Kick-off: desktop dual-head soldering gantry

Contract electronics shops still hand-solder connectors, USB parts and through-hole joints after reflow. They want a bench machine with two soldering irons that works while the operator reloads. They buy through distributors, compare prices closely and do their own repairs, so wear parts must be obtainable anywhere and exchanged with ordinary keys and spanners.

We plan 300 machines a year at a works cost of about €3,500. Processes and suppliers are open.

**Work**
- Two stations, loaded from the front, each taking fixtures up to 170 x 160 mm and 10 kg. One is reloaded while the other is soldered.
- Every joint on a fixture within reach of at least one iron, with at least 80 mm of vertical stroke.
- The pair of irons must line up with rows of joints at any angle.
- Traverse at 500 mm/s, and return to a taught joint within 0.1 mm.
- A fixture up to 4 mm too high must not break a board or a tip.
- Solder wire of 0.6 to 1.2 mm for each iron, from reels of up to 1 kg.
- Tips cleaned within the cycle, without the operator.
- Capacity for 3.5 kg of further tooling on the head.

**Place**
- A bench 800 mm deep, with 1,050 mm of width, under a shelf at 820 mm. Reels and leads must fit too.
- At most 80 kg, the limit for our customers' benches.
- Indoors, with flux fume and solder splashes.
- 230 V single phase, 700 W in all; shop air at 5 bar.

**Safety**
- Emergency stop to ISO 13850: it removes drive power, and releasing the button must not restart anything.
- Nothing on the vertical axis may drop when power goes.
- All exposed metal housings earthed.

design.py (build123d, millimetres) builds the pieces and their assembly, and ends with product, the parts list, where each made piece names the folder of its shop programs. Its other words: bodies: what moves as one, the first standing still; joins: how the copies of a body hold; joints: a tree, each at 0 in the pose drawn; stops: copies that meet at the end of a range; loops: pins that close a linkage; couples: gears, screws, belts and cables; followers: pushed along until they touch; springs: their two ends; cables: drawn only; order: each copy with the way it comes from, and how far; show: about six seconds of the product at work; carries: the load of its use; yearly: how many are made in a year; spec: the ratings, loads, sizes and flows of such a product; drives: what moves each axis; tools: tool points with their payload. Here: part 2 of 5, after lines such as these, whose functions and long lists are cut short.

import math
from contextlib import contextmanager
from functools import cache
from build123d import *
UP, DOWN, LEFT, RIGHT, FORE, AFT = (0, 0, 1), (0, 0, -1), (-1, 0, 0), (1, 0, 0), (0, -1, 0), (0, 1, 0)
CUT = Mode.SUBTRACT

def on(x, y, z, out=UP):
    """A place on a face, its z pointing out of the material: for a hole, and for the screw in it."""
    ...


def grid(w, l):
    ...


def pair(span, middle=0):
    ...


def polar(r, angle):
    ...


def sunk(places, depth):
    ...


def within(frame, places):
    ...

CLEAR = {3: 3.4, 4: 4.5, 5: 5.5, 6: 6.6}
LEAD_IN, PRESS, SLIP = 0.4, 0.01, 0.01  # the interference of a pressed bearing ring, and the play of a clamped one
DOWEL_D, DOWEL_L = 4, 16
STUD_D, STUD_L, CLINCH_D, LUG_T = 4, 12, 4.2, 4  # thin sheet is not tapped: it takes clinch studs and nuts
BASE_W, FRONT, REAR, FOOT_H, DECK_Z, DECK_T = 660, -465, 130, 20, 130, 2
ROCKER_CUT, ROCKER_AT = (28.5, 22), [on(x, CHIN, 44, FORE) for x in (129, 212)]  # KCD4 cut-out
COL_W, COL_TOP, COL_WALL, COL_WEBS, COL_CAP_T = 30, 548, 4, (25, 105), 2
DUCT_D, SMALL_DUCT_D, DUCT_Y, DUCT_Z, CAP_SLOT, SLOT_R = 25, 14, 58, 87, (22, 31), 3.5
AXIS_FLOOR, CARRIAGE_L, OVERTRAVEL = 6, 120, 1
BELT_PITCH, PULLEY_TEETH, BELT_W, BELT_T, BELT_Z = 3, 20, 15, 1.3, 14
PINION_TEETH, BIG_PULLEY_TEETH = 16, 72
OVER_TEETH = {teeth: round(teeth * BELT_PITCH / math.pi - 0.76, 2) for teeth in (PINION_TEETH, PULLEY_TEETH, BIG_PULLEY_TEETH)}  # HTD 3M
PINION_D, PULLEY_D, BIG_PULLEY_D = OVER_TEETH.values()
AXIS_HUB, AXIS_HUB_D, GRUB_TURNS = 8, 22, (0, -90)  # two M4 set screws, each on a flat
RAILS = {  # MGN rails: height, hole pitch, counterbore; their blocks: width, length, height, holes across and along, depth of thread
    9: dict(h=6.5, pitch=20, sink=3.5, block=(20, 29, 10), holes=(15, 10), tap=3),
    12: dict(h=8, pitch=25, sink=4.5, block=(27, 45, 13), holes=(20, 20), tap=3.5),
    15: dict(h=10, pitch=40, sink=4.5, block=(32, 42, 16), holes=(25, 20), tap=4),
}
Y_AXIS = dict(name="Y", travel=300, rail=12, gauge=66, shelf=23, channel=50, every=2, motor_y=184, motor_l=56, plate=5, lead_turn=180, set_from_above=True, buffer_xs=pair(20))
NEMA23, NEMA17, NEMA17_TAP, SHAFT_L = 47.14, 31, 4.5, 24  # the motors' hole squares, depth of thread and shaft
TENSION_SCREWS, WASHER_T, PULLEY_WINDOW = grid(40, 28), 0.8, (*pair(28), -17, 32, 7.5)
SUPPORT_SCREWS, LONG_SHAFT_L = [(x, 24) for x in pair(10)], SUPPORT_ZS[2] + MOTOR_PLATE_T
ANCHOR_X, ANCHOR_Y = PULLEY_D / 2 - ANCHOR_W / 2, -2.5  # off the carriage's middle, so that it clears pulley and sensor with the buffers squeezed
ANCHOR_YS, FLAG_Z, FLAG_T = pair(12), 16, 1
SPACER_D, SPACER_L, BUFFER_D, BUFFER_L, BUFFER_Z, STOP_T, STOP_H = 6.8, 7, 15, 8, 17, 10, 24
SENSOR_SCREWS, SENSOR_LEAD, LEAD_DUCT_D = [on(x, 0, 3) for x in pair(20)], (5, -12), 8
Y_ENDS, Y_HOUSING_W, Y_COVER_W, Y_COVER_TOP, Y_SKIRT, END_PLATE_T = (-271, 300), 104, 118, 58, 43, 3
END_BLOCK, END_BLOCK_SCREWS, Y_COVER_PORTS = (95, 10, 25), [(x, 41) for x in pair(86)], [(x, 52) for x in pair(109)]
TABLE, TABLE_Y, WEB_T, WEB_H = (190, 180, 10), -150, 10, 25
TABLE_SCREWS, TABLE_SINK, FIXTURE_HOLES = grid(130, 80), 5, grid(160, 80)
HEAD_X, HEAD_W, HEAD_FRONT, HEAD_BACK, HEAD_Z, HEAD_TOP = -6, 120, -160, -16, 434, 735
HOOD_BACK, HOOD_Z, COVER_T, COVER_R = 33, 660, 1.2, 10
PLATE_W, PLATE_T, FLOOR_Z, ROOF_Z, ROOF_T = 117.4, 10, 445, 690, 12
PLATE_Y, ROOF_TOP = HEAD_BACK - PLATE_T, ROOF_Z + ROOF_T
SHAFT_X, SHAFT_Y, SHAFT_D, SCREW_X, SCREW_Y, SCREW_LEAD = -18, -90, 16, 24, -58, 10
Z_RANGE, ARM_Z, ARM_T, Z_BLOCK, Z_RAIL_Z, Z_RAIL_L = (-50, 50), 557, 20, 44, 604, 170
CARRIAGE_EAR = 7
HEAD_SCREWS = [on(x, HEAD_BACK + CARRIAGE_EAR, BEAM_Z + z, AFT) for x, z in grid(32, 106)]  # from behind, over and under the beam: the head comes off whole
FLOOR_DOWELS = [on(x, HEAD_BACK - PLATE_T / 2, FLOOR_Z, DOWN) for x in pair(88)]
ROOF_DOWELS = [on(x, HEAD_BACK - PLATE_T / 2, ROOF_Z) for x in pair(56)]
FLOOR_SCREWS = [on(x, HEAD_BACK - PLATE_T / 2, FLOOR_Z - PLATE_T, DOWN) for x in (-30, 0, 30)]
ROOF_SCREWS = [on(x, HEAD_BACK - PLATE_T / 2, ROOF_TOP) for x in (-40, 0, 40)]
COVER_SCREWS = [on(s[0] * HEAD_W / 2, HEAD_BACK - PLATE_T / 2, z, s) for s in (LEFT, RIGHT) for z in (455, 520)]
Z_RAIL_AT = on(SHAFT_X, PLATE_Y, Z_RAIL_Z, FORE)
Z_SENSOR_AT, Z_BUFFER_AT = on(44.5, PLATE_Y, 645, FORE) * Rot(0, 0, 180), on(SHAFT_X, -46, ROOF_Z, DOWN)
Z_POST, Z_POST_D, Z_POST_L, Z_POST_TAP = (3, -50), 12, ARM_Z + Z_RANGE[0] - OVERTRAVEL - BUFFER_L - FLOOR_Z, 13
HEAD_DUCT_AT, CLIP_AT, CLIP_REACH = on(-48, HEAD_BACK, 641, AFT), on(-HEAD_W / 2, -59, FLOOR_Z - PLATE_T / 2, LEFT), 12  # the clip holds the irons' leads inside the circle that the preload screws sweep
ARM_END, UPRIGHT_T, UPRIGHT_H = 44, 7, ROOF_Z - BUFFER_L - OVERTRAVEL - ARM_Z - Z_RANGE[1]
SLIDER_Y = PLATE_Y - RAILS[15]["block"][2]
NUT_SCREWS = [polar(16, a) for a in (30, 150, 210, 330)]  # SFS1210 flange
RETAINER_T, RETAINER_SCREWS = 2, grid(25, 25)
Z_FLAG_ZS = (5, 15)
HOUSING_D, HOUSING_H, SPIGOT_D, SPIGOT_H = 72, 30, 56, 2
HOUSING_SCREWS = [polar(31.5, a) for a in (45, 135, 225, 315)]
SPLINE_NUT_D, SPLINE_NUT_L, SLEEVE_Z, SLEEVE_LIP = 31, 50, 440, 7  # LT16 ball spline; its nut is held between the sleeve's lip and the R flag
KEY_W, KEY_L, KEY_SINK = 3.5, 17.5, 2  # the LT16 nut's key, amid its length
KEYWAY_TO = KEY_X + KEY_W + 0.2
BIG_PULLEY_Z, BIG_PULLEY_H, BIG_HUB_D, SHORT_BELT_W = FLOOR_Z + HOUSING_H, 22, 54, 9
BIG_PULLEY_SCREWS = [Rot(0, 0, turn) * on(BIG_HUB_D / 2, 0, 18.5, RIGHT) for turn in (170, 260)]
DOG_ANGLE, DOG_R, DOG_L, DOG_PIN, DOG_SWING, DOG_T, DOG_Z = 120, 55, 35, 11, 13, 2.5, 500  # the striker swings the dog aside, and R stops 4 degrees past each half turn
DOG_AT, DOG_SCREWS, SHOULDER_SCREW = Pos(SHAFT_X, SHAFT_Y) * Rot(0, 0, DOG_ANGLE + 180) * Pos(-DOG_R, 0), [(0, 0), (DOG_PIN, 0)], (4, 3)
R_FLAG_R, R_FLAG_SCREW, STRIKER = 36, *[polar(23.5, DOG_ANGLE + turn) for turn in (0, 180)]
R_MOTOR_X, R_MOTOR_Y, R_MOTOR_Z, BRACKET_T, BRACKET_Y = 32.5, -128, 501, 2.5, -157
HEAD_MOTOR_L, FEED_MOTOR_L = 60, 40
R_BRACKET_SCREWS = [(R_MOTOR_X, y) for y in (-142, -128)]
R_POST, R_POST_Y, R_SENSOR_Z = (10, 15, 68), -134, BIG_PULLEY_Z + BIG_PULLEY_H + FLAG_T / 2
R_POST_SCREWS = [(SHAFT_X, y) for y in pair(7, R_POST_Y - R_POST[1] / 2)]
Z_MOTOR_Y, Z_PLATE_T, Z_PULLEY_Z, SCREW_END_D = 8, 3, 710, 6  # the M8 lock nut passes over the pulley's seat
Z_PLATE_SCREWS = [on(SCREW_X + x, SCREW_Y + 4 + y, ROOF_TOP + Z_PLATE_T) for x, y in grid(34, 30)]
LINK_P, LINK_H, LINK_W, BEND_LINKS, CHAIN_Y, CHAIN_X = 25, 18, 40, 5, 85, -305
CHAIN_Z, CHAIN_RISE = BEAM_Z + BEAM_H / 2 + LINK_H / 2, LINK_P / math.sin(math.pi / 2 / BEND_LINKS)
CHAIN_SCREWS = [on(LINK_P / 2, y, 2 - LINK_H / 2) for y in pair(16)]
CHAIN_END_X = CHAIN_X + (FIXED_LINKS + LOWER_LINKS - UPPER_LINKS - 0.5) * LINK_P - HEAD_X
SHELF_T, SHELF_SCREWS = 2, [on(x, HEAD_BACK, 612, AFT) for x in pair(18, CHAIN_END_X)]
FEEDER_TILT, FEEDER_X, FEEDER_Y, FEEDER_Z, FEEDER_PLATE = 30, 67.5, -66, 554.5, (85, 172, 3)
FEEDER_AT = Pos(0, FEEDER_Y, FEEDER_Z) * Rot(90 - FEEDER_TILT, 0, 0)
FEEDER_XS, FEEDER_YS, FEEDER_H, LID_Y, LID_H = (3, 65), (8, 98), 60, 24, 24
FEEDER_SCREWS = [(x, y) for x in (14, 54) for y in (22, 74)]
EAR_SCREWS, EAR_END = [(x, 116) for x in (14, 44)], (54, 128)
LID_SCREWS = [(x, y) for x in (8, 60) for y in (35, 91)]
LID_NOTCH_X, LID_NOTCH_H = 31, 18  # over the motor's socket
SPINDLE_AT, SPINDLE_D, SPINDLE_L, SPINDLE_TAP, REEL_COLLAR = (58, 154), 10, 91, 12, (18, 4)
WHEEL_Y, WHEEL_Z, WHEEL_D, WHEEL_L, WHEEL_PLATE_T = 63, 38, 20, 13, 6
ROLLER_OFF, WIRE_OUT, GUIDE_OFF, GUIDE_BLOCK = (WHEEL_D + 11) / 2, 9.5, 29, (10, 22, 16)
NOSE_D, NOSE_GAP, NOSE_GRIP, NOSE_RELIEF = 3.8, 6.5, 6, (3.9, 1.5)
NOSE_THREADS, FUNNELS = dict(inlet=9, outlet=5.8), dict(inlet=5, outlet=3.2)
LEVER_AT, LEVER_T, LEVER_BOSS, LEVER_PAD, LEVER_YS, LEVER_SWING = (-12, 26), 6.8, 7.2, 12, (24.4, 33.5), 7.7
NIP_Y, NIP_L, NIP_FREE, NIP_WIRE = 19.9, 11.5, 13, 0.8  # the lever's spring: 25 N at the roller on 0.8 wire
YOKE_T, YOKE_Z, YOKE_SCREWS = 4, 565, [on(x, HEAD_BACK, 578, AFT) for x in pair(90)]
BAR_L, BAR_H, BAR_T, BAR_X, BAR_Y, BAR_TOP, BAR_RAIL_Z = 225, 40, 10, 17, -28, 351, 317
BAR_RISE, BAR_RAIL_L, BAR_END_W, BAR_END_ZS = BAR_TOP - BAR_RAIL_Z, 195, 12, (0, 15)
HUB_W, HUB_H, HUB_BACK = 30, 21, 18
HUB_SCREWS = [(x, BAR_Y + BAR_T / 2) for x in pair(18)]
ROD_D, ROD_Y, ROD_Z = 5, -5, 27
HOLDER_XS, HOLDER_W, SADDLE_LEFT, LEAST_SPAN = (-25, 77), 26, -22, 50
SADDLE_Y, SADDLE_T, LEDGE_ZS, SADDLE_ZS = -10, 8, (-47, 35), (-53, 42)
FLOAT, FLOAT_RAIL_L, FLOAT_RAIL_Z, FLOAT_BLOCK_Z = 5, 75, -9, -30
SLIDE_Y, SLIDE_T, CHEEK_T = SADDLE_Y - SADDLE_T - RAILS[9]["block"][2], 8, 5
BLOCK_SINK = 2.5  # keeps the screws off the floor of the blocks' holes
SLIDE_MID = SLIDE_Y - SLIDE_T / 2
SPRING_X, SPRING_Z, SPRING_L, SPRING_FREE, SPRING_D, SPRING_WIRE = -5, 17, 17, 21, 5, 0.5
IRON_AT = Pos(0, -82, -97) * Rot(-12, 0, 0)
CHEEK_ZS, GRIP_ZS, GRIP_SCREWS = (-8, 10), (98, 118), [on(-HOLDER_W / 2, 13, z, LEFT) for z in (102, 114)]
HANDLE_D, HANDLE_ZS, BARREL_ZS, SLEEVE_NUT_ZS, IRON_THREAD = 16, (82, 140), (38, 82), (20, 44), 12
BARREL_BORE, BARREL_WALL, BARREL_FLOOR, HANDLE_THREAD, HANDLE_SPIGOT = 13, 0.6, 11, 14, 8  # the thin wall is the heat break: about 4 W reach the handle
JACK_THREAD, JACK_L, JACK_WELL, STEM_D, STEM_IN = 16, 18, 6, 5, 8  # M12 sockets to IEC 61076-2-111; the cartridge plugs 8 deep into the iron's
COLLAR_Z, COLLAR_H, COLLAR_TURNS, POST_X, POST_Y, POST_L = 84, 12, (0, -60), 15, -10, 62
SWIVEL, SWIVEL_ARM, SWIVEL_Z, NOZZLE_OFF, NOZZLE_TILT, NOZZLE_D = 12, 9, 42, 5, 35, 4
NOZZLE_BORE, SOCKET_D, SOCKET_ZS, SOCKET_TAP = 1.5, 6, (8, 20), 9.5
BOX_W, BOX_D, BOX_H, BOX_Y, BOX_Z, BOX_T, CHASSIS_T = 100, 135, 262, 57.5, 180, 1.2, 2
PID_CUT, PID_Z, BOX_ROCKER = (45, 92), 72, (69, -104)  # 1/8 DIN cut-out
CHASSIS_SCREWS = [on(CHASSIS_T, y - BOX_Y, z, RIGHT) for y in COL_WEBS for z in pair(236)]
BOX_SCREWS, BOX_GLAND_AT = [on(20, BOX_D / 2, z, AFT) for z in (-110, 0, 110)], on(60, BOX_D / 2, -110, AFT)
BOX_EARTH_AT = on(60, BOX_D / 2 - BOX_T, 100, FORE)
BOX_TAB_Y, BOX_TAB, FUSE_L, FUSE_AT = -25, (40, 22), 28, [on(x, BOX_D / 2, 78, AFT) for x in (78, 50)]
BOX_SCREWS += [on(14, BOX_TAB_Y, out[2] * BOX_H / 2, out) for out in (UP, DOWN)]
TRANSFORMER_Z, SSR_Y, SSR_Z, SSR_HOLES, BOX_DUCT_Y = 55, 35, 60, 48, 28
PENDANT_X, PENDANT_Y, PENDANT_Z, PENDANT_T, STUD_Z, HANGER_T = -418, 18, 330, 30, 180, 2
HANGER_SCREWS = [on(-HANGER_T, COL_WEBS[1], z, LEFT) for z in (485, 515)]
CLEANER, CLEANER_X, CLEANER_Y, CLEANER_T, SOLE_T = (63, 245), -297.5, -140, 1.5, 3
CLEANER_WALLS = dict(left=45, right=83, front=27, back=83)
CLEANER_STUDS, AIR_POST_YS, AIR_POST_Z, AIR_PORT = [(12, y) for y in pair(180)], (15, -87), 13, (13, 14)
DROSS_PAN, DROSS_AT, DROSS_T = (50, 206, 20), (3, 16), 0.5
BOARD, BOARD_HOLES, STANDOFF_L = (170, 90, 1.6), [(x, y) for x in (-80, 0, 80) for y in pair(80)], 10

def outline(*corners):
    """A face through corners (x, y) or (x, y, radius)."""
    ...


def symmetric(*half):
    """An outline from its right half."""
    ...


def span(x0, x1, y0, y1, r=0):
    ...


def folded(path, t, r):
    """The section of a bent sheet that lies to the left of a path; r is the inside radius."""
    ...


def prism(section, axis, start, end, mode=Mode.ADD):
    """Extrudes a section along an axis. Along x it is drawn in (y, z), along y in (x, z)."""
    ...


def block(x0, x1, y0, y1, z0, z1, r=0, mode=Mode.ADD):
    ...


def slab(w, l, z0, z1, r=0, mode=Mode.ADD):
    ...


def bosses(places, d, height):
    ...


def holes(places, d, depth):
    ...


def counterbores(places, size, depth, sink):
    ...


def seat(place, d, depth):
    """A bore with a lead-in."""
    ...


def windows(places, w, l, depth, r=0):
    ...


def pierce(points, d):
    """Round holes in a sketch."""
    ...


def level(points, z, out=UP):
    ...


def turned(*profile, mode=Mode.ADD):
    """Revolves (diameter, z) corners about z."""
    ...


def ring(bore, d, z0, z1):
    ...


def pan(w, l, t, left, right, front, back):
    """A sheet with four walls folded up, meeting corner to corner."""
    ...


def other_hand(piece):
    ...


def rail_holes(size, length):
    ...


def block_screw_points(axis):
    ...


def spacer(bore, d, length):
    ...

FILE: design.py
def y_cover_section():
    half, top = Y_COVER_W / 2, Y_COVER_TOP
    return symmetric((half, top, 1.5), (half, Y_SKIRT, 0.5), (half - 2.5, Y_SKIRT, 0.5), (half - 2.5, top - 10, 1), (half - 8.5, top - 10, 2), (half - 8.5, top - 2.5, 1))


@cache
def make_y_cover():
    with BuildPart() as part:
        prism(y_cover_section(), "y", *Y_ENDS)
        holes([on(x, y, z, out) for x, z in Y_COVER_PORTS for y, out in zip(Y_ENDS, (FORE, AFT))], 3, 10)
    return part.part


@cache
def make_y_carriage():
    with BuildPart() as part:
        with BuildSketch():
            RectangleRounded(2 * TABLE_SCREWS[-1][0] + WEB_T, CARRIAGE_L, 1)
            pierce(block_screw_points(Y_AXIS), CLEAR[3])
            pierce([(ANCHOR_X, y) for y in ANCHOR_YS], CLEAR[4])
            pierce(TABLE_SCREWS, 4)
        extrude(amount=Y_AXIS["plate"])
    return part.part


@cache
def make_table_web():
    with BuildPart() as part:
        slab(WEB_T, CARRIAGE_L, 0, WEB_H)
        holes([on(0, y, WEB_H) for _, y in TABLE_SCREWS[:2]], CLEAR[4], WEB_H)
    return part.part


@cache
def make_table():
    with BuildPart() as part:
        slab(*TABLE[:2], 0, TABLE[2], 1.5)
        counterbores(level(TABLE_SCREWS, TABLE[2]), 4, TABLE[2], TABLE_SINK)
        holes(level(FIXTURE_HOLES, TABLE[2]), 4, TABLE[2])
    return part.part


# ---------------------------------------------------------------- Head

@cache
def make_head_plate():
    with BuildPart() as part:
        block(*pair(PLATE_W), PLATE_Y, HEAD_BACK, FLOOR_Z, ROOF_Z)
        holes(sunk(HEAD_SCREWS, CARRIAGE_EAR), 5, PLATE_T)
        holes(FLOOR_DOWELS + ROOF_DOWELS, DOWEL_D - PRESS, DOWEL_L / 2 + 3)
        holes(within(Z_RAIL_AT, rail_holes(15, Z_RAIL_L)) + within(Z_SENSOR_AT, sunk(SENSOR_SCREWS, 3)), 3, PLATE_T)
        holes(SHELF_SCREWS, 4, PLATE_T)
        holes(YOKE_SCREWS, 5, PLATE_T)
        holes(sunk(FLOOR_SCREWS, PLATE_T) + sunk(ROOF_SCREWS, ROOF_T), 4, 14)
        holes([HEAD_DUCT_AT], SMALL_DUCT_D, PLATE_T)
        holes(COVER_SCREWS, 3, 10)
    return part.part


@cache
def make_head_floor():
    front, under = HEAD_FRONT + COVER_T + 0.3, FLOOR_Z - PLATE_T
    with BuildPart() as part:
        prism(symmetric((PLATE_W / 2, front, COVER_R), (PLATE_W / 2, HEAD_BACK)), "z", under, FLOOR_Z)
        holes([on(SHAFT_X, SHAFT_Y, FLOOR_Z)], 48, PLATE_T)
        seat(on(SHAFT_X, SHAFT_Y, FLOOR_Z), SPIGOT_D, SPIGOT_H)
        holes([on(SCREW_X, SCREW_Y, FLOOR_Z)], 13, 7)
        seat(on(SCREW_X, SCREW_Y, FLOOR_Z), 16 - PRESS, 5)
        counterbores(FLOOR_SCREWS, 4, PLATE_T, 4.5)
        counterbores(within(Pos(SHAFT_X, SHAFT_Y), level(HOUSING_SCREWS, under, DOWN)) + level(R_BRACKET_SCREWS + [Z_POST], under, DOWN), 4, PLATE_T, 4.5)
        counterbores(level(R_POST_SCREWS, under, DOWN) + within(DOG_AT, level(DOG_SCREWS, under, DOWN)), 3, PLATE_T, 5.5)
        holes(sunk(FLOOR_DOWELS, -PLATE_T), DOWEL_D + SLIP, PLATE_T)
        holes([CLIP_AT], 3, 10)
    return part.part


@cache
def make_head_roof():
    with BuildPart() as part:
        block(*pair(100), -78, HEAD_BACK, ROOF_Z, ROOF_TOP, 2)
        holes([on(SCREW_X, SCREW_Y, ROOF_TOP)], 13, ROOF_T)
        seat(on(SCREW_X, SCREW_Y, ROOF_TOP), 16 - PRESS, 10)
        counterbores(ROOF_SCREWS, 4, ROOF_T, 4.5)
        holes(sunk(ROOF_DOWELS, -ROOF_T), DOWEL_D + SLIP, ROOF_T)
        holes(sunk(Z_PLATE_SCREWS, Z_PLATE_T) + [Z_BUFFER_AT], 4, ROOF_T)
    return part.part


@cache
def make_z_motor_plate():  # also keeps the screw's bearings in
    with BuildPart() as part:
        with BuildSketch():
            add(span(*pair(46), -18, Z_MOTOR_Y - SCREW_Y + 21, 3))
            pierce([(0, 0)], 13)
            with Locations((0, Z_MOTOR_Y - SCREW_Y)):  # NEMA 17 face, slotted to tension the belt
                SlotCenterToCenter(2, 22.3, rotation=90, mode=CUT)
                with Locations(*grid(NEMA17, NEMA17)):
                    SlotCenterToCenter(2, CLEAR[3], rotation=90, mode=CUT)
        extrude(amount=Z_PLATE_T)
        holes(within(Pos(-SCREW_X, -SCREW_Y, -ROOF_TOP), Z_PLATE_SCREWS), CLEAR[4], Z_PLATE_T)
    return part.part


SLIDER_SCREWS = [on(SHAFT_X + x, SLIDER_Y - UPRIGHT_T, Z_BLOCK + z, FORE) for x, z in grid(*RAILS[15]["holes"])]


@cache
def make_z_slider():
    left, right = pair(36, SHAFT_X)
    with BuildPart() as part:
        prism(outline((left, SLIDER_Y), (left, SHAFT_Y - 18, 4), (right, SHAFT_Y - 18, 4), (right, SCREW_Y - 17, 11), (ARM_END, SCREW_Y - 17, 4), (ARM_END, SLIDER_Y)), "z", 0, ARM_T)
        block(left, right, SLIDER_Y - UPRIGHT_T, SLIDER_Y, ARM_T, UPRIGHT_H)
        holes([on(SHAFT_X, SHAFT_Y, ARM_T)], 20, ARM_T)
        seat(on(SHAFT_X, SHAFT_Y, ARM_T), 24 - PRESS, 12)
        seat(on(SCREW_X, SCREW_Y, ARM_T), 24.5, ARM_T)  # the ball nut finds its place on the screw
        holes(within(Pos(SHAFT_X, SHAFT_Y), level(RETAINER_SCREWS, ARM_T)), 3, ARM_T)
        holes(within(Pos(SCREW_X, SCREW_Y), level(NUT_SCREWS, ARM_T)), 4, ARM_T)
        holes(SLIDER_SCREWS, CLEAR[3], UPRIGHT_T)
        holes([on(ARM_END, SCREW_Y, z, RIGHT) for z in Z_FLAG_ZS], 3, 9)
    return part.part


@cache
def make_z_stop_post():
    with BuildPart() as part:
        bosses([Pos()], Z_POST_D, Z_POST_L)
        holes([on(0, 0, 0, DOWN), on(0, 0, Z_POST_L)], 4, Z_POST_TAP)
    return part.part


@cache
def make_shaft_retainer():
    with BuildPart() as part:
        with BuildSketch():
            RectangleRounded(34, 34, 4)
            pierce([(0, 0)], 22)
            pierce(RETAINER_SCREWS, CLEAR[3])
        extrude(amount=RETAINER_T)
    return part.part


@cache
def make_z_flag():
    top = Z_SENSOR_AT.position.Z - ARM_Z - Z_RANGE[1] + 2
    with BuildPart() as part:
        with BuildSketch(Plane.YZ):
            add(outline((SCREW_Y - 5, 0, 1), (PLATE_Y - 5, 0, 1), (PLATE_Y - 5, top, 1), (PLATE_Y - 15, top, 1), (PLATE_Y - 15, ARM_T, 2), (SCREW_Y - 5, ARM_T, 1)))
            pierce([(SCREW_Y, z) for z in Z_FLAG_ZS], CLEAR[3])
        extrude(amount=FLAG_T)
    return part.part


@cache
def make_spline_housing():  # the outer rings slide in, and stand 0.1 proud for the retainer to clamp them
    low, top, bore = 0.2 - SPIGOT_H, HOUSING_H - 0.1, 52 + SLIP
    with BuildPart() as part:
        turned((bore, low + LEAD_IN), (bore + 2 * LEAD_IN, low), (SPIGOT_D - 0.84, low), (SPIGOT_D - 0.04, low + LEAD_IN), (SPIGOT_D - 0.04, 0), (HOUSING_D, 0), (HOUSING_D, top),
               (bore + 1, top), (bore, top - 1))
        holes(level(HOUSING_SCREWS, 0, DOWN), 4, 10)
        holes(level(HOUSING_SCREWS, top), 3, 6)
    return part.part


@cache
def make_sleeve_retainer():
    with BuildPart() as part:
        with BuildSketch():
            Circle(HOUSING_D / 2)
            pierce([(0, 0)], 48)
            pierce(HOUSING_SCREWS, CLEAR[3])
        extrude(amount=RETAINER_T)
    return part.part


SLEEVE_L, SLEEVE_FLANGE = SLEEVE_LIP + SPLINE_NUT_L, FLOOR_Z - SPIGOT_H - SLEEVE_Z


@cache
def make_spline_sleeve():
    bore, journal, neck, step = SPLINE_NUT_D + SLIP, 40 + PRESS, 40 - SLIP, BIG_PULLEY_Z - SLEEVE_Z
    with BuildPart() as part:
        turned((22, 0), (43, 0), (43, SLEEVE_FLANGE), (journal, SLEEVE_FLANGE), (journal, step), (neck, step + 1), (neck, SLEEVE_L - 0.5), (39, SLEEVE_L), (bore + 1, SLEEVE_L),
               (bore, SLEEVE_L - 0.5), (bore, SLEEVE_LIP), (22, SLEEVE_LIP))
        block(0, KEYWAY_TO, *pair(KEY_W + SLIP), 0, SLEEVE_L, mode=CUT)
    return part.part


@cache
def make_sleeve_spacer():
    return spacer(40.1, 44, HOUSING_H + SPIGOT_H - 14)


@cache
def make_housing_spacer():  # between the outer rings, faced together with the sleeve's spacer
    return spacer(49, 51.8, HOUSING_H + SPIGOT_H - 14)


@cache
def make_screw_spacer():
    return spacer(8.1, 10.5, Z_PLATE_T + 0.5)


@cache
def make_r_motor_bracket():
    with BuildPart() as part:
        prism(folded([(R_MOTOR_Y + 21, R_MOTOR_Z), (BRACKET_Y, R_MOTOR_Z), (BRACKET_Y, FLOOR_Z), (R_MOTOR_Y + 7, FLOOR_Z)], BRACKET_T, 1.5), "x", *pair(40))
        holes([on(x, R_MOTOR_Y - NEMA17 / 2, FLOOR_Z, DOWN) for x in pair(NEMA17)], CLEAR[4], BRACKET_T)  # for the key
        holes([on(0, R_MOTOR_Y, R_MOTOR_Z)], 22.3, BRACKET_T)  # NEMA 17 face
        holes(within(Pos(0, R_MOTOR_Y), level(grid(NEMA17, NEMA17), R_MOTOR_Z)), CLEAR[3], BRACKET_T)
        windows([on(0, y, FLOOR_Z, DOWN) for _, y in R_BRACKET_SCREWS], CLEAR[4] + 2, CLEAR[4], BRACKET_T, CLEAR[4] / 2)  # to tension the belt
        chamfer(part.edges().filter_by(Axis.Z).group_by(Axis.Y)[-1], 4)  # clears the flag
    return part.part


@cache
def make_r_flag():  # a half disc, so that homing knows which way unwinds the cables; past a half turn it meets the dog, and turns back
    with BuildPart() as part:
        with BuildSketch():
            Circle(R_FLAG_R)
            add(span(-R_FLAG_R, 0, -R_FLAG_R, R_FLAG_R), mode=CUT)
            Circle(28)
            pierce([(0, 0)], 28)  # its rim keeps the spline nut in the sleeve
            pierce([R_FLAG_SCREW], CLEAR[3])
            pierce([STRIKER], CLEAR[4])
        extrude(amount=FLAG_T)
    return part.part


@cache
def make_dog_post():
    with BuildPart() as part:
        block(*pair(22, DOG_PIN / 2), *pair(12), FLOOR_Z, DOG_Z)
        holes(level(DOG_SCREWS, FLOOR_Z, DOWN) + level(DOG_SCREWS, DOG_Z), 3, 9)
    return part.part


@cache
def make_stop_dog():
    eye = SHOULDER_SCREW[0] + 0.2
    with BuildPart() as part:
        with BuildSketch():
            add(Rot(0, 0, -90) * symmetric((8, -6, 6), (8, DOG_PIN + 5, 4), (2, DOG_L - 9, 2), (2, DOG_L, 1.5)))
            pierce([(0, 0)], eye)
            with BuildLine(mode=Mode.PRIVATE):
                swing = CenterArc((0, 0), DOG_PIN, -DOG_SWING, 2 * DOG_SWING)
            SlotArc(swing, eye, mode=CUT)
        extrude(amount=DOG_T)
    return part.part


R_SENSOR_AT = on(SHAFT_X, R_POST_Y, R_SENSOR_Z, AFT) * Rot(0, 0, -90)


@cache
def make_sensor_post():
    with BuildPart() as part:
        block(*pair(R_POST[0], SHAFT_X), R_POST_Y - R_POST[1], R_POST_Y, FLOOR_Z, FLOOR_Z + R_POST[2])
        holes(level(R_POST_SCREWS, FLOOR_Z, DOWN), 3, 7)
        holes(within(R_SENSOR_AT, SENSOR_SCREWS), 3, 10)
    return part.part


@cache
def make_head_cover():
    half, top = HEAD_W / 2, HEAD_TOP - COVER_T
    with BuildPart() as part:
        prism(folded([(-half, HOOD_BACK), (-half, HEAD_FRONT), (half, HEAD_FRONT), (half, HOOD_BACK)], COVER_T, COVER_R), "z", HEAD_Z, top)
        prism(outline((HEAD_BACK, HEAD_Z), (HOOD_BACK, HEAD_Z), (HOOD_BACK, HOOD_Z), (HEAD_BACK, HOOD_Z, 3)), "x", -half, half, CUT)
        holes(COVER_SCREWS + [CLIP_AT], CLEAR[3], COVER_T)
    return part.part


@cache
def make_head_lid():
    half, inside = HEAD_W / 2, HEAD_W / 2 - COVER_T - 0.3
    with BuildPart() as part:
        prism(symmetric((half, HEAD_FRONT, COVER_R + COVER_T), (half, HOOD_BACK - 3 * COVER_T)), "z", HEAD_TOP - COVER_T, HEAD_TOP)
        prism(folded([(HOOD_BACK, HOOD_Z), (HOOD_BACK, HEAD_TOP), (0, HEAD_TOP)], COVER_T, COVER_T), "x", -inside, inside)  # guards the belt
    return part.part


@cache
def make_chain_bracket():
    top = CHAIN_Z + CHAIN_RISE - LINK_H / 2
    with BuildPart() as part:
        prism(folded([(CHAIN_Y + LINK_W / 2, top), (HEAD_BACK, top), (HEAD_BACK, 604)], SHELF_T, SHELF_T), "x", *pair(34, CHAIN_END_X))
        holes(sunk(SHELF_SCREWS, -SHELF_T), CLEAR[4], SHELF_T)
        holes([on(CHAIN_END_X, CHAIN_Y + p.position.Y, top) for p in CHAIN_SCREWS], CLEAR[3], SHELF_T)
    return part.part


# ---------------------------------------------------------------- Wire feeders

@cache
def make_feeder_yoke():
    behind = FEEDER_AT * Pos(0, 0, -FEEDER_PLATE[2])
    foot, tip = behind.position, (behind * Pos(0, EAR_END[1])).position
    knee = foot.Z + (HEAD_BACK - foot.Y) / math.tan(math.radians(FEEDER_TILT))
    with BuildPart() as part:
        prism(folded([(tip.Y, tip.Z), (HEAD_BACK, knee), (HEAD_BACK, YOKE_Z)], YOKE_T, YOKE_T), "x", *pair(2 * (FEEDER_X + EAR_END[0])))
        prism(span(*pair(2 * FEEDER_X + 2), YOKE_Z + 34, HEAD_TOP, 4), "y", HEAD_BACK, HOOD_BACK, CUT)
        holes(sunk(YOKE_SCREWS, -YOKE_T), CLEAR[5], YOKE_T)
        holes([behind * Pos(s * (FEEDER_X + x), y) for s in (-1, 1) for x, y in EAR_SCREWS], 4, YOKE_T)
    return part.part


@cache
def make_feeder_plate():
    w, l, t = FEEDER_PLATE
    with BuildPart() as part:
        with BuildSketch():
            add(span(0, w, 0, l, 3))
            pierce(FEEDER_SCREWS + EAR_SCREWS + [(w / 2 + x, l / 2 + y) for x, y in grid(w - 16, l - 10)], CLEAR[4])
            pierce([SPINDLE_AT], CLEAR[5])
        extrude(amount=t / 2, both=True)
    return part.part


@cache
def make_reel_spindle():
    with BuildPart() as part:
        turned((0, 0), (SPINDLE_D, 0), (SPINDLE_D, SPINDLE_L - 1), (SPINDLE_D - 2, SPINDLE_L), (0, SPINDLE_L))
        holes([on(0, 0, 0, DOWN), on(0, 0, SPINDLE_L)], 5, SPINDLE_TAP)
    return part.part


@cache
def make_reel_collar():  # keeps the reel off the plate and its screw heads
    return spacer(CLEAR[5], *REEL_COLLAR)


WHEEL_AT = on(FEEDER_XS[1], WHEEL_Y, WHEEL_Z, RIGHT)


@cache
def make_right_feeder_body():
    (x0, x1), (y0, y1) = FEEDER_XS, FEEDER_YS
    with BuildPart() as part:
        block(x0, x1, y0, y1, 0, FEEDER_H, 1.5)
        block(x0 + 12, x1 + 20, *pair(48, WHEEL_Y), WHEEL_Z - 23, FEEDER_H, 8.5, CUT)  # for the motor
        holes(level(FEEDER_SCREWS, 0, DOWN), 4, 10)
        holes(level(LID_SCREWS, FEEDER_H), 3, 9)
        holes(within(WHEEL_AT, level(WHEEL_PLATE_SCREWS, 0)), 3, 10)
    return part.part


@cache
def make_left_feeder_body():
    return other_hand(make_right_feeder_body())


@cache
def make_right_feeder_lid():
    (x0, x1), y1 = FEEDER_XS, FEEDER_YS[1]
    with BuildPart() as part:
        block(x0, x1, LID_Y, y1, 0, LID_H, 1.5)
        block(x0 + 10, x1 - 10, LID_Y + 18, y1 - 4, 0, LID_H - 3, 6, CUT)
        block(*pair(9, LID_NOTCH_X), y1 - 10, y1, 0, LID_NOTCH_H, mode=CUT)  # for the motor's lead
        block(x0 + 11, x0 + 27, LID_Y - 10, LID_Y + 12, 0, LID_H, 4.5, CUT)
        holes(level(LID_SCREWS, LID_H), CLEAR[3], LID_H)
        holes([on(x1 - 13, LID_Y + 7, LID_H)], CLEAR[4], LID_H)
        holes([on(x1 - 15, LID_Y, LID_H / 2, FORE)], CLEAR[4], 22)
    return part.part


@cache
def make_left_feeder_lid():
    return other_hand(make_right_feeder_lid())


WIRE_Y = WHEEL_D / 2 + 0.4
GUIDE_AT = [(x, WIRE_Y) for x in pair(2 * GUIDE_OFF)]
GUIDE_SCREWS = [on(0, y, GUIDE_BLOCK[2]) for y in pair(14)]
WHEEL_PLATE_SCREWS = [(x, -16) for x in pair(2 * GUIDE_OFF)]


@cache
def make_wheel_plate():
    with BuildPart() as part:
        with BuildSketch():
            add(span(*pair(2 * GUIDE_OFF + 11), -22, LEVER_YS[1], 2))
            pierce([(0, 0)], 22.3)
            pierce(grid(NEMA17, NEMA17) + WHEEL_PLATE_SCREWS, CLEAR[3])  # NEMA 17 face
            pierce([LEVER_AT], 5)
        extrude(amount=WHEEL_PLATE_T)
        holes([Pos(*at) * p for at in GUIDE_AT for p in GUIDE_SCREWS], 3, GUIDE_BLOCK[2])
    return part.part


@cache
def make_feed_wheel():  # knurled where the wire runs
    with BuildPart() as part:
        ring(5.02, WHEEL_D, 0, WHEEL_L)
        holes([on(WHEEL_D / 2, 0, 3.5, RIGHT)], 3, WHEEL_D / 2)
    return part.part


@cache
def make_pinch_lever():  # presses wire of 0.6 to 1.2 onto the wheel; a thumb on its pad opens the nip
    (low, high), (tail, pad), chin = LEVER_YS, pair(LEVER_PAD, -GUIDE_OFF), WHEEL_D / 2 + 0.8
    with BuildPart() as part:
        prism(outline((tail, low), (-20.5, low, 6), (-3, chin, 3), (5, chin, 4), (5, 19, 4), (-9.5, high, 6), (tail, high)), "z", 0, LEVER_T)
        block(tail, pad, low, high, 0, LEVER_PAD)
        bosses([Pos(0, ROLLER_OFF)], 8, LEVER_BOSS)
        holes([on(0, ROLLER_OFF, LEVER_BOSS)], 5, LEVER_BOSS)
        holes([on(*LEVER_AT, LEVER_T)], SPACER_D + 0.1, LEVER_T)
        holes([on(-GUIDE_OFF, low, LEVER_PAD / 2, FORE)], SPRING_D + 0.6, NIP_Y + NIP_L - low)
    return part.part


@cache
def make_lever_spring():
    return spacer(SPRING_D - 2 * NIP_WIRE, SPRING_D, NIP_L)


@cache
def make_wire_guide():
    with BuildPart() as part:
        slab(*GUIDE_BLOCK[:2], 0, GUIDE_BLOCK[2])
        holes(GUIDE_SCREWS, CLEAR[3], GUIDE_BLOCK[2])
        holes([on(GUIDE_BLOCK[0] / 2, 0, WIRE_OUT, RIGHT)], 5, GUIDE_BLOCK[0])
        holes([on(0, GUIDE_BLOCK[1] / 2, LEVER_PAD / 2, AFT)], SPRING_D + 0.6, WIRE_Y + GUIDE_BLOCK[1] / 2 - NIP_Y)  # the spring's seat
    return part.part


def funnel(d, z):
    """The corners of a 60 degree mouth on a nose's bore."""
    return (d, z), (NOZZLE_BORE, z - (d - NOZZLE_BORE) / 2 / math.tan(math.radians(30)))


def nose_collar():
    """The corners from a nose's M5 thread over its relief to the end of its grip."""
    d, width = NOSE_RELIEF
    return (5, -width), (d, -width), (d, 0), (SOCKET_D, 0), (SOCKET_D, NOSE_GRIP)


@cache
def make_inlet_nose():  # screws through its guide from outside
    tip, thread_end = NOSE_GAP - GUIDE_OFF - GUIDE_BLOCK[0] / 2, -NOSE_THREADS["inlet"]
    with BuildPart() as part:
        turned((NOZZLE_BORE, tip), (NOSE_D, tip), (NOSE_D, thread_end), (5, thread_end + 0.6), *nose_collar(), *funnel(FUNNELS["inlet"], NOSE_GRIP))
    return part.part


@cache
def make_outlet_nose():  # leads the wire from the nip into the tube's fitting
    tip, thread_end = GUIDE_OFF - GUIDE_BLOCK[0] / 2 - NOSE_GAP, -NOSE_THREADS["outlet"]
    with BuildPart() as part:
        turned((NOZZLE_BORE, thread_end), (NOSE_D, thread_end), (5, thread_end + 0.6), *nose_collar(), (NOSE_D, NOSE_GRIP), (NOSE_D, tip), *funnel(FUNNELS["outlet"], tip))
    return part.part


# ---------------------------------------------------------------- Crossbar, holders and irons

HUB_CLAMP, HUB_KEY = on(HUB_W / 2, 13, HUB_H / 2, RIGHT), on(-HUB_W / 2, 0, HUB_H / 2, LEFT)
SLIT = 1.5


@cache
def make_hub():
    with BuildPart() as part:
        block(*pair(HUB_W), BAR_Y, HUB_BACK, 0, HUB_H, 1.5)
        seat(on(0, 0, HUB_H), SHAFT_D + 0.02, HUB_H)
        block(*pair(SLIT), 0, HUB_BACK, 0, HUB_H, mode=CUT)
        counterbores(level(HUB_SCREWS, HUB_H), 4, HUB_H, 9)
        holes([HUB_CLAMP], 4, HUB_W)
        counterbores([HUB_CLAMP], 4, HUB_W / 2, 6)
        holes([HUB_KEY], 3, HUB_W / 2)
    return part.part


BAR_RAIL_AT = on(BAR_X, 0, 0, FORE) * Rot(0, 0, 90)
BAR_END_XS = pair(BAR_L - BAR_END_W, BAR_X)


@cache
def make_crossbar():
    with BuildPart() as part:
        block(*pair(BAR_L, BAR_X), 0, BAR_T, BAR_RISE - BAR_H, BAR_RISE)
        holes(within(BAR_RAIL_AT, rail_holes(9, BAR_RAIL_L)[::3]) + [on(x, 0, z, FORE) for x in BAR_END_XS for z in BAR_END_ZS], 3, BAR_T)
        holes([on(BAR_X + 20 * k - 90, 0, 17, FORE) for k in range(10)], CLEAR[4], BAR_T)
        holes([on(x, BAR_T / 2, BAR_RISE) for x, _ in HUB_SCREWS], 4, 11)
    return part.part

@cache
def make_rod_holder():
    with BuildPart() as part:
        block(*pair(BAR_END_W), -BAR_END_W, 0, BAR_RISE - BAR_H, BAR_RISE)
        holes([on(0, -BAR_END_W, z, FORE) for z in BAR_END_ZS], CLEAR[3], BAR_END_W)
        holes([on(BAR_END_W / 2, ROD_Y, ROD_Z, RIGHT)], ROD_D + 0.1, BAR_END_W)
        holes([on(0, -BAR_END_W, ROD_Z, FORE)], 3, BAR_END_W + ROD_Y)
    return part.part


def rod(length):
    with BuildPart() as part:
        bosses([Pos()], ROD_D, length)
    return part.part


@cache
def make_guide_rod():
    return rod(BAR_L)


SADDLE_FACE = SADDLE_Y - SADDLE_T
SADDLE_SCREWS = [on(x, SADDLE_FACE, z, FORE) for z, x in grid(*RAILS[9]["holes"])]
FLOAT_RAIL_AT = on(0, SADDLE_FACE, FLOAT_RAIL_Z, FORE)
FLOAT_RAIL_SCREWS = [p for p in rail_holes(9, FLOAT_RAIL_L) if abs(p.position.Y + FLOAT_RAIL_Z) > 10]
LOCK_X = SADDLE_LEFT + 6


@cache
def make_holder_saddle():
    (low, high), (sill, lintel), nose = SADDLE_ZS, LEDGE_ZS, SLIDE_Y - SLIDE_T - 1
    with BuildPart() as part:
        prism(outline((SADDLE_Y, low), (SADDLE_Y, ROD_Z - 7), (-1, ROD_Z - 7), (-1, high), (nose, high), (nose, lintel), (SADDLE_FACE, lintel), (SADDLE_FACE, sill),
                      (nose, sill), (nose, low)), "x", SADDLE_LEFT, HOLDER_W / 2)
        counterbores(SADDLE_SCREWS, 3, SADDLE_T, BLOCK_SINK)
        holes(within(FLOAT_RAIL_AT, FLOAT_RAIL_SCREWS), 3, SADDLE_T)
        holes([on(HOLDER_W / 2, ROD_Y, ROD_Z, RIGHT)], ROD_D + 0.2, HOLDER_W / 2 - SADDLE_LEFT)
        holes([on(LOCK_X, ROD_Y, high)], 3, high - ROD_Z)
        holes([on(SPRING_X, SLIDE_MID, high)], 5, high - lintel)
    return part.part


SLIDE_SCREWS = [on(x, SLIDE_Y - SLIDE_T, FLOAT_BLOCK_Z + z, FORE) for x, z in grid(*RAILS[9]["holes"])]
CHEEK_SCREWS = [on(-HOLDER_W / 2, SLIDE_MID, z, LEFT) for z in CHEEK_ZS]


@cache
def make_holder_slide():
    top = LEDGE_ZS[1] - FLOAT
    with BuildPart() as part:
        block(*pair(HOLDER_W), SLIDE_Y - SLIDE_T, SLIDE_Y, LEDGE_ZS[0], top)
        counterbores(SLIDE_SCREWS, 3, SLIDE_T, BLOCK_SINK)
        holes(CHEEK_SCREWS, 4, 10)
        holes([on(SPRING_X, SLIDE_MID, top)], SPRING_D + 0.6, top - SPRING_Z)
    return part.part


@cache
def make_holder_spring():
    return spacer(SPRING_D - 2 * SPRING_WIRE, SPRING_D, SPRING_L)


@cache
def make_preload_screw():  # short enough to pass under the head with Z at the top
    with BuildPart() as part:
        turned((0, 0), (3.8, 0), (5, 0.6), (5, 16), (7, 16), (7, 19), (9, 19), (9, 30), (0, 30))
    return part.part


@cache
def make_holder_cheek():  # it fixes the iron's lean: another lean takes another cheek
    nose = [(IRON_AT * Pos(0, 0, z)).position for z in GRIP_ZS]
    with BuildPart() as part:
        prism(outline((SLIDE_Y, -14, 1), (SLIDE_Y, 30, 1), (SLIDE_Y - SLIDE_T, 30, 1), (nose[1].Y, nose[1].Z, 1), (nose[0].Y, nose[0].Z, 1), (SLIDE_Y - SLIDE_T, -14, 1)),
              "x", -HOLDER_W / 2 - CHEEK_T, -HOLDER_W / 2)
        holes(sunk(CHEEK_SCREWS + within(IRON_AT, GRIP_SCREWS), -CHEEK_T), CLEAR[4], CHEEK_T)
    return part.part


GRIP_FRONT = -17
GRIP_CLAMP = on(HOLDER_W / 2, -12, sum(GRIP_ZS) / 2, RIGHT)


@cache
def make_iron_clamp():
    with BuildPart() as part:
        block(*pair(HOLDER_W), GRIP_FRONT, 18, *GRIP_ZS, 1.5)
        seat(on(0, 0, GRIP_ZS[1]), HANDLE_D + 0.03, GRIP_ZS[1] - GRIP_ZS[0])
        block(*pair(SLIT), GRIP_FRONT, 0, *GRIP_ZS, mode=CUT)
        holes([GRIP_CLAMP], 4, HOLDER_W)
        counterbores([GRIP_CLAMP], 4, HOLDER_W / 2, 4)
        holes(GRIP_SCREWS, 4, 10)
    return part.part


@cache
def make_iron_handle():
    (low, high), neck, floor = HANDLE_ZS, GRIP_ZS[1], HANDLE_ZS[1] - JACK_L - 1
    end = low - HANDLE_SPIGOT
    with BuildPart() as part:
        turned((7, end), (HANDLE_THREAD - 1.4, end), (HANDLE_THREAD, end + 0.7), (HANDLE_THREAD, low), (HANDLE_D, low), (HANDLE_D, neck), (22, neck), (22, high - 4), (20, high),
               (JACK_THREAD, high), (JACK_THREAD, high - 9), (JACK_THREAD - 1, high - 9), (JACK_THREAD - 1, floor), (7, floor))
    return part.part


@cache
def make_iron_barrel():
    (low, high), tube = BARREL_ZS, BARREL_BORE + 2 * BARREL_WALL
    with BuildPart() as part:
        turned((7, low), (IRON_THREAD - 1.4, low), (IRON_THREAD, low + 0.7), (IRON_THREAD, low + 9), (tube, low + 9), (tube, high - 12), (HANDLE_D, high - 11), (HANDLE_D, high), (7, high))
        for d, depth in ((BARREL_BORE, high - low - BARREL_FLOOR), (HANDLE_THREAD, HANDLE_SPIGOT + 1), (HANDLE_THREAD + 0.25, 2)):
            holes([on(0, 0, high)], d, depth)
    return part.part


@cache
def make_sleeve_nut():  # its knurl is not drawn
    (low, high), collar = SLEEVE_NUT_ZS, BARREL_ZS[0] - 4
    with BuildPart() as part:
        turned((9.2, low), (13, low), (16, low + 3), (16, high), (IRON_THREAD, high), (IRON_THREAD, collar + 2), (IRON_THREAD - 1, collar + 2), (IRON_THREAD - 1, collar), (9.2, collar))
    return part.part


COLLAR_SCREWS = [on(0, -12.5, COLLAR_H / 2, FORE), on(POST_X, POST_Y - 6, COLLAR_H / 2, FORE)]


@cache
def make_nozzle_collar():
    with BuildPart() as part:
        prism(outline((-12.5, -12.5, 9), (6, -12.5, 6), (10, POST_Y - 6, 1), (POST_X + 6, POST_Y - 6, 3), (POST_X + 6, 0, 3), (8.5, 12.5, 9), (-12.5, 12.5, 12)), "z", 0, COLLAR_H)
        seat(on(0, 0, COLLAR_H), HANDLE_D + 0.1, COLLAR_H)
        holes([on(POST_X, POST_Y, COLLAR_H)], ROD_D + 0.1, COLLAR_H)
        holes(COLLAR_SCREWS, 3, 6)
    return part.part


@cache
def make_nozzle_post():
    return rod(POST_L)


SWIVEL_FACE = 5 - SWIVEL


@cache
def make_swivel_block():
    with BuildPart() as part:
        block(-5, SWIVEL_ARM + 5, SWIVEL_FACE, 5, *pair(SWIVEL))
        holes([on(0, 0, SWIVEL / 2)], ROD_D + 0.1, SWIVEL)
        holes([on(0, SWIVEL_FACE, 0, FORE)], 3, -SWIVEL_FACE)
        holes([on(SWIVEL_ARM, SWIVEL_FACE, 0, FORE)], CLEAR[3], SWIVEL)
    return part.part


@cache
def make_nozzle_block():
    with BuildPart() as part:
        block(-4, NOZZLE_OFF + 6, *pair(10), *pair(SWIVEL))
        holes([on(NOZZLE_OFF, 0, SWIVEL / 2)], NOZZLE_D + 0.1, SWIVEL)
        holes([on(0, -5, 0, FORE)], 3, 10)
        holes([on(NOZZLE_OFF + 6, 0, 0, RIGHT)], 3, 6)
    return part.part


@cache
def make_wire_nozzle():
    with BuildPart() as part:
        turned((NOZZLE_BORE, -38), (2.5, -38), (2.5, -33), (NOZZLE_D, -29), (NOZZLE_D, SOCKET_ZS[0]), (SOCKET_D, SOCKET_ZS[0]), (SOCKET_D, SOCKET_ZS[1]), (NOZZLE_BORE, SOCKET_ZS[1]))
        holes([on(0, 0, SOCKET_ZS[1])], 4, SOCKET_TAP)  # the 4 mm PTFE tube screws in
    return part.part


# ---------------------------------------------------------------- Controller boxes, pendant hanger, tip cleaner

PID_AT = on(BOX_W / 2, -BOX_D / 2, PID_Z, FORE)
BOX_ROCKER_AT = on(BOX_ROCKER[0], -BOX_D / 2, BOX_ROCKER[1], FORE)


@cache
def make_right_controller_hood():
    with BuildPart() as part:
        add(on(BOX_W, 0, 0, LEFT) * pan(BOX_D, BOX_H, BOX_T, *[BOX_W - 0.5] * 4))
        windows([PID_AT], *PID_CUT, BOX_T)
        windows([BOX_ROCKER_AT], *reversed(ROCKER_CUT), BOX_T, 1)
        holes(BOX_SCREWS, CLEAR[3], BOX_T)
        holes([BOX_GLAND_AT, *FUSE_AT], 12.3, BOX_T)
        holes([BOX_EARTH_AT], STUD_D, BOX_T)
        windows([on(62, BOX_D / 2, 12 * k, AFT) for k in range(-5, 6)], 44, 4, BOX_T, 2)  # vents
    return part.part


@cache
def make_left_controller_hood():
    return other_hand(make_right_controller_hood())


TRANSFORMER_HOLES = grid(84, 72)  # EI 96 foot brackets


@cache
def make_controller_chassis():  # one blank for both sides, turned over; each side leaves six stud holes empty
    back, top = BOX_D / 2 - BOX_T, BOX_H / 2 - BOX_T
    with BuildPart() as part:
        prism(folded([(0.5 - back, 0), (back, 0), (back, 30)], CHASSIS_T, CHASSIS_T).mirror(Plane((0, 0, 0), z_dir=(1, -1, 0))), "z", *pair(2 * top - 4 * CHASSIS_T))
        prism(folded([(BOX_TAB[1], top), (0, top), (0, -top), (BOX_TAB[1], -top)], CHASSIS_T, CHASSIS_T), "y", *pair(BOX_TAB[0], BOX_TAB_Y))  # tabs for the hood's top and bottom
        holes(CHASSIS_SCREWS, CLEAR[3], CHASSIS_T)
        holes(sunk(BOX_SCREWS, BOX_T), CLINCH_D, CHASSIS_T)
        holes([on(CHASSIS_T, BOX_DUCT_Y, 0, RIGHT)], SMALL_DUCT_D, CHASSIS_T)
        holes([on(CHASSIS_T, y, s * TRANSFORMER_Z + z, RIGHT) for s in (-1, 1) for y, z in TRANSFORMER_HOLES], STUD_D, CHASSIS_T)
        holes([on(CHASSIS_T, SSR_Y, z, RIGHT) for s in (-1, 1) for z in pair(SSR_HOLES, s * SSR_Z)] + [on(CHASSIS_T, 0, 0, RIGHT)], STUD_D, CHASSIS_T)
    return part.part


@cache
def make_pendant_hanger():
    back, x, z = PENDANT_Y + PENDANT_T, PENDANT_X + BASE_W / 2 + COL_W, PENDANT_Z + STUD_Z
    with BuildPart() as part:
        prism(folded([(x - 22, back), (0, back), (0, COL_WEBS[1] + 10)], HANGER_T, HANGER_T), "z", z - 110, z + 23)
        prism(Pos(x, z) * symmetric((3.3, -3, 3.3), (3.3, 9, 3), (14.3, 24)), "y", back, back + HANGER_T, CUT)  # a V leads the pendant's stud into its slot
        holes(HANGER_SCREWS, CLEAR[3], HANGER_T)
    return part.part


AIR_FOOT_AT = [Pos(-CLEANER[0] / 2 - 5, y, AIR_POST_Z) * Rot(0, 0, -90) for y in AIR_POST_YS]
AIR_PORT_AT, AIR_DUCT_AT = on(AIR_PORT[0], -CLEANER[1] / 2, AIR_PORT[1], FORE), on(CLEANER[0] / 2, -96, AIR_PORT[1], RIGHT)


@cache
def make_cleaner_tray():
    with BuildPart() as part:
        add(pan(*CLEANER, CLEANER_T, **CLEANER_WALLS))
        holes(level(CLEANER_STUDS, CLEANER_T), STUD_D, CLEANER_T)
        holes([at * on(SWIVEL_ARM, 5, 0, FORE) for at in AIR_FOOT_AT], CLEAR[3], CLEANER_T)
        holes([AIR_PORT_AT], 12.3, CLEANER_T)
        holes([AIR_DUCT_AT], LEAD_DUCT_D, CLEANER_T)  # for the air tube
    return part.part


@cache
def make_dross_pan():  # bare stainless, which solder doesn't wet; it lifts out to be emptied
    return pan(*DROSS_PAN[:2], DROSS_T, *[DROSS_PAN[2]] * 4)


@cache
def make_cleaner_sole():
    with BuildPart() as part:
        with BuildSketch():
            RectangleRounded(CLEANER[0] + 2, CLEANER[1] + 4, 1.5)
            pierce(CLEANER_STUDS, CLEAR[4])
        extrude(amount=SOLE_T)
    return part.part


AIR_LEG, AIR_BEND, AIR_TURN, AIR_TIP, AIR_WALL, AIR_LEAN = (-30, 8), 8, 105, 48, 0.8, 18
AIR_SPIN = 234  # the jets point back and down, to where both tips stand when R is -90


@cache
def make_air_nozzle():
    with BuildPart() as part:
        with BuildLine(Plane.XZ) as path:
            leg = Line((0, AIR_LEG[0]), (0, AIR_LEG[1]))
            hook = CenterArc((AIR_BEND, AIR_LEG[1]), AIR_BEND, 180, -AIR_TURN)
            PolarLine(hook @ 1, AIR_TIP, 90 - AIR_TURN)
        with BuildSketch(Plane.XY.offset((leg @ 0).Y)):
            Circle(NOZZLE_D / 2)
            Circle(NOZZLE_D / 2 - AIR_WALL, mode=CUT)
        sweep(path=path.line)
    return part.part


@cache
def make_motion_board():
    with BuildPart() as part:
        with BuildSketch():
            Rectangle(*BOARD[:2])
            pierce(BOARD_HOLES, 3.2)
        extrude(amount=BOARD[2])
    return part.part


# ---------------------------------------------------------------- Standard and bought parts

SCREWS = {  # standard; head diameter, head height and key by size
    "Cap": ("ISO4762", {3: (5.5, 3, 2.5), 4: (7, 4, 3), 5: (8.5, 5, 4), 6: (10, 6, 5)}),
    "Button": ("ISO7380", {3: (5.7, 1.65, 2), 4: (7.6, 2.2, 2.5), 5: (9.5, 2.75, 3)}),
    "Hex": ("ISO4017", {4: (7, 2.8, 7)}),
    "Set": ("ISO4026", {3: (3, 0, 1.5), 4: (4, 0, 2)}),
}
BEARINGS = {"685": (5, 6.9, 9.9, 11, 5), "MR148": (8, 9.9, 12.8, 14, 4), "688": (8, 10.6, 14.2, 16, 5), "6901": (12, 15.8, 21.4, 24, 6), "6808": (40, 45, 49.5, 52, 7)}  # bore, inner ring, shield, outside, width


def hexagon(flats, z0, z1, mode=Mode.ADD):
    prism(outline(*[polar(flats / math.sqrt(3), 60 * k) for k in range(6)]), "z", z0, z1, mode)


@cache
def make_screw(kind, size, length):
    d, h, key = SCREWS[kind][1][size]
    head = {"Cap": [(d, 0), (d, 0.9 * h), (0.9 * d, h)], "Button": [(d, 0), (d, 0.2 * h), (0.8 * d, 0.7 * h), (0.5 * d, h)]}.get(kind, [])
    with BuildPart() as part:
        turned((0, -length), (size, -length), (size, 0), *head, (0, h))
        if kind == "Hex":
            hexagon(key, 0, h)
        else:
            hexagon(key, h - 0.55 * (h or size), h, CUT)
    return part.part


@cache
def make_nut(size, flats, height, insert=0):
    with BuildPart() as part:
        hexagon(flats, 0, height - insert)
        if insert:
            bosses([Pos()], flats - 0.6, height)
        holes([on(0, 0, height)], size, height)
    return part.part


@cache
def make_washer():
    return spacer(4.3, 9, WASHER_T)


@cache
def make_dowel():
    with BuildPart() as part:
        bosses([Pos()], DOWEL_D, DOWEL_L)
        chamfer(part.edges().filter_by(GeomType.CIRCLE), LEAD_IN)
    return part.part


@cache
def make_shoulder_screw():
    d, length = SHOULDER_SCREW
    with BuildPart() as part:
        turned((0, -6), (3, -6), (3, 0), (d, 0), (d, length), (6.5, length), (6.5, length + 2.5), (0, length + 2.5))
        hexagon(2, length + 1, length + 2.5, CUT)
    return part.part


@cache
def make_inner_ring(number):
    bore, race, _, _, width = BEARINGS[number]
    with BuildPart() as part:
        turned((bore, 0), (race, 0), (race, 1.5), (race - 0.6, 1.5), (race - 0.6, width - 1.5), (race, width - 1.5), (race, width), (bore, width))
    return part.part


@cache
def make_outer_ring(number):
    _, race, shield, outside, width = BEARINGS[number]
    with BuildPart() as part:
        ring(shield, outside, 0, width)
        ring(race + 0.1, shield, 0.3, width - 0.3)
        ring(race - 0.5, shield, 1.51, width - 1.51)  # the balls in their track
    return part.part


def rail_section(size, play=0):
    half, h = size / 2 + play, RAILS[size]["h"] + play
    return symmetric((half, 0), (half, h - 3.5), (half - 1, h - 2.5), (half, h - 1.5), (half, h))


@cache
def make_rail(size, length):
    rail = RAILS[size]
    with BuildPart() as part:
        prism(rail_section(size), "y", *pair(length))
        holes(sunk(rail_holes(size, length), -rail["h"]), 3.5, rail["h"])
        holes(sunk(rail_holes(size, length), -rail["h"]), 6, rail["sink"])
    return part.part


@cache
def make_rail_block(size):
    w, l, h = RAILS[size]["block"]
    with BuildPart() as part:
        slab(w, l - 12, h / 4, h)
        slab(w - 0.6, l, h / 4, h - 0.5)  # end caps with wipers
        prism(rail_section(size, 0.03), "y", *pair(l), CUT)
        holes(level(grid(*RAILS[size]["holes"]), h), 3, RAILS[size]["tap"])
    return part.part


LEAD_57, BRAKE_LEAD, SENSOR_JACK = on(0, 28.2, -25, AFT), on(18.2, 0, -HEAD_MOTOR_L - 6, RIGHT), on(SENSOR_LEAD[0] + 1, -3, 6, FORE)


def lead_42(length):
    return on(0, 21, 6 - length, AFT)


def lead_socket(place, w, l, high):
    """The keyed shroud that takes a lead's plug."""
    extrude(place * span(*pair(w), *pair(l)), high, dir=place.z_axis.direction)
    windows([place * Pos(0, 0, high)], w - 1.6, l - 1.6, high - 1)
    windows([place * Pos(0, l / 2, high)], w / 4, 2, high - 1)


@cache
def make_stepper_57(length):
    with BuildPart() as part:
        slab(56.4, 56.4, -5, 0, 4)
        prism(symmetric((18, -28.2, 1), (18, -18, 3), (28.2, -18, 1), (28.2, 18, 1), (18, 18, 3), (18, 28.2, 1)), "z", -length, -5)
        bosses([Pos()], 38.1, 1.6)
        holes(level(grid(NEMA23, NEMA23), 0), CLEAR[4], 5)
        lead_socket(LEAD_57, 18, 8, 7)
        add(make_rotor(8, length, 0.1), mode=CUT)
    return part.part


@cache
def make_stepper_42(length, brake=0):
    with BuildPart() as part:
        prism(symmetric((17, -21), (21, -17), (21, 17), (17, 21)), "z", -length, 0)
        bosses([Pos()], 22, 2)
        if brake:
            bosses([on(0, 0, -length, DOWN)], 38, brake)
            lead_socket(BRAKE_LEAD, 8, 6, 6)
        holes(level(grid(NEMA17, NEMA17), 0), 3, NEMA17_TAP)
        lead_socket(lead_42(length), 16, 7, 5)
        add(make_rotor(5, length, 0.1), mode=CUT)
    return part.part


@cache
def make_rotor(d, length, gap=0):
    """Shaft and magnet stack; with a gap, their room in the stator."""
    shaft, stack, end = d + gap, 3 * d + 10 + gap, d + 4 - gap
    tip, turns = (LONG_SHAFT_L, GRUB_TURNS) if d == 8 else (SHAFT_L, [0])
    with BuildPart() as part:
        turned((0, 2 - length - gap), (shaft, 2 - length - gap), (shaft, end - length), (stack, end - length), (stack, -end), (shaft, -end), (shaft, tip - LEAD_IN), (shaft - 2 * LEAD_IN, tip), (0, tip))
        for turn in [] if gap else turns:  # a flat for each set screw
            prism(Rot(0, 0, turn) * span(d / 2 - 0.5, d, -d, d), "z", 3, SHAFT_L, CUT)
    return part.part


def tooth_gaps(d, teeth, z0, z1):
    holes([on(*polar(d / 2 - 0.3, 360 * k / teeth), z1) for k in range(teeth)], 1.8, z1 - z0)


def grub_holes(hub, hub_d, turns):
    return [Rot(0, 0, turn) * on(hub_d / 2, 0, hub / 2, RIGHT) for turn in turns]


AXIS_GRUBS = grub_holes(AXIS_HUB, AXIS_HUB_D, GRUB_TURNS)


@cache
def make_pulley(bore, hub, width, teeth=PULLEY_TEETH, flange=24, hub_d=15, grub=3, turns=(0,)):
    d, low, high = OVER_TEETH[teeth], hub + 1, hub + 1 + width
    with BuildPart() as part:
        turned((bore, 0), (hub_d, 0), (hub_d, hub), (flange, hub), (flange, low), (d, low), (d, high), (flange, high), (flange, high + 1), (bore, high + 1))
        tooth_gaps(d, teeth, low, high)
        holes(grub_holes(hub, hub_d, turns), grub, hub_d / 2 - bore / 4)
    return part.part


@cache
def make_idler():
    bore = 11 - PRESS
    with BuildPart() as part:
        turned((bore, -1), (24, -1), (24, 0), (PULLEY_D, 0), (PULLEY_D, 17), (24, 17), (24, 18), (bore, 18), (bore, 5 + SPACER_L), (9.5, 5 + SPACER_L), (9.5, 5), (bore, 5))
        tooth_gaps(PULLEY_D, PULLEY_TEETH, 0, 17)
    return part.part


@cache
def make_big_pulley():
    with BuildPart() as part:
        turned((40, 0), (44, 0), (44, 4), (72, 4), (72, 5), (BIG_PULLEY_D, 5), (BIG_PULLEY_D, 15), (72, 15), (72, 15.6), (BIG_HUB_D, 15.6), (BIG_HUB_D, BIG_PULLEY_H), (40, BIG_PULLEY_H))
        tooth_gaps(BIG_PULLEY_D, BIG_PULLEY_TEETH, 5, 15)
        holes(BIG_PULLEY_SCREWS, 3, 10)
        holes([on(*R_FLAG_SCREW, BIG_PULLEY_H)], 3, 6.5)
        holes([on(*STRIKER, BIG_PULLEY_H)], 4, 11)
    return part.part
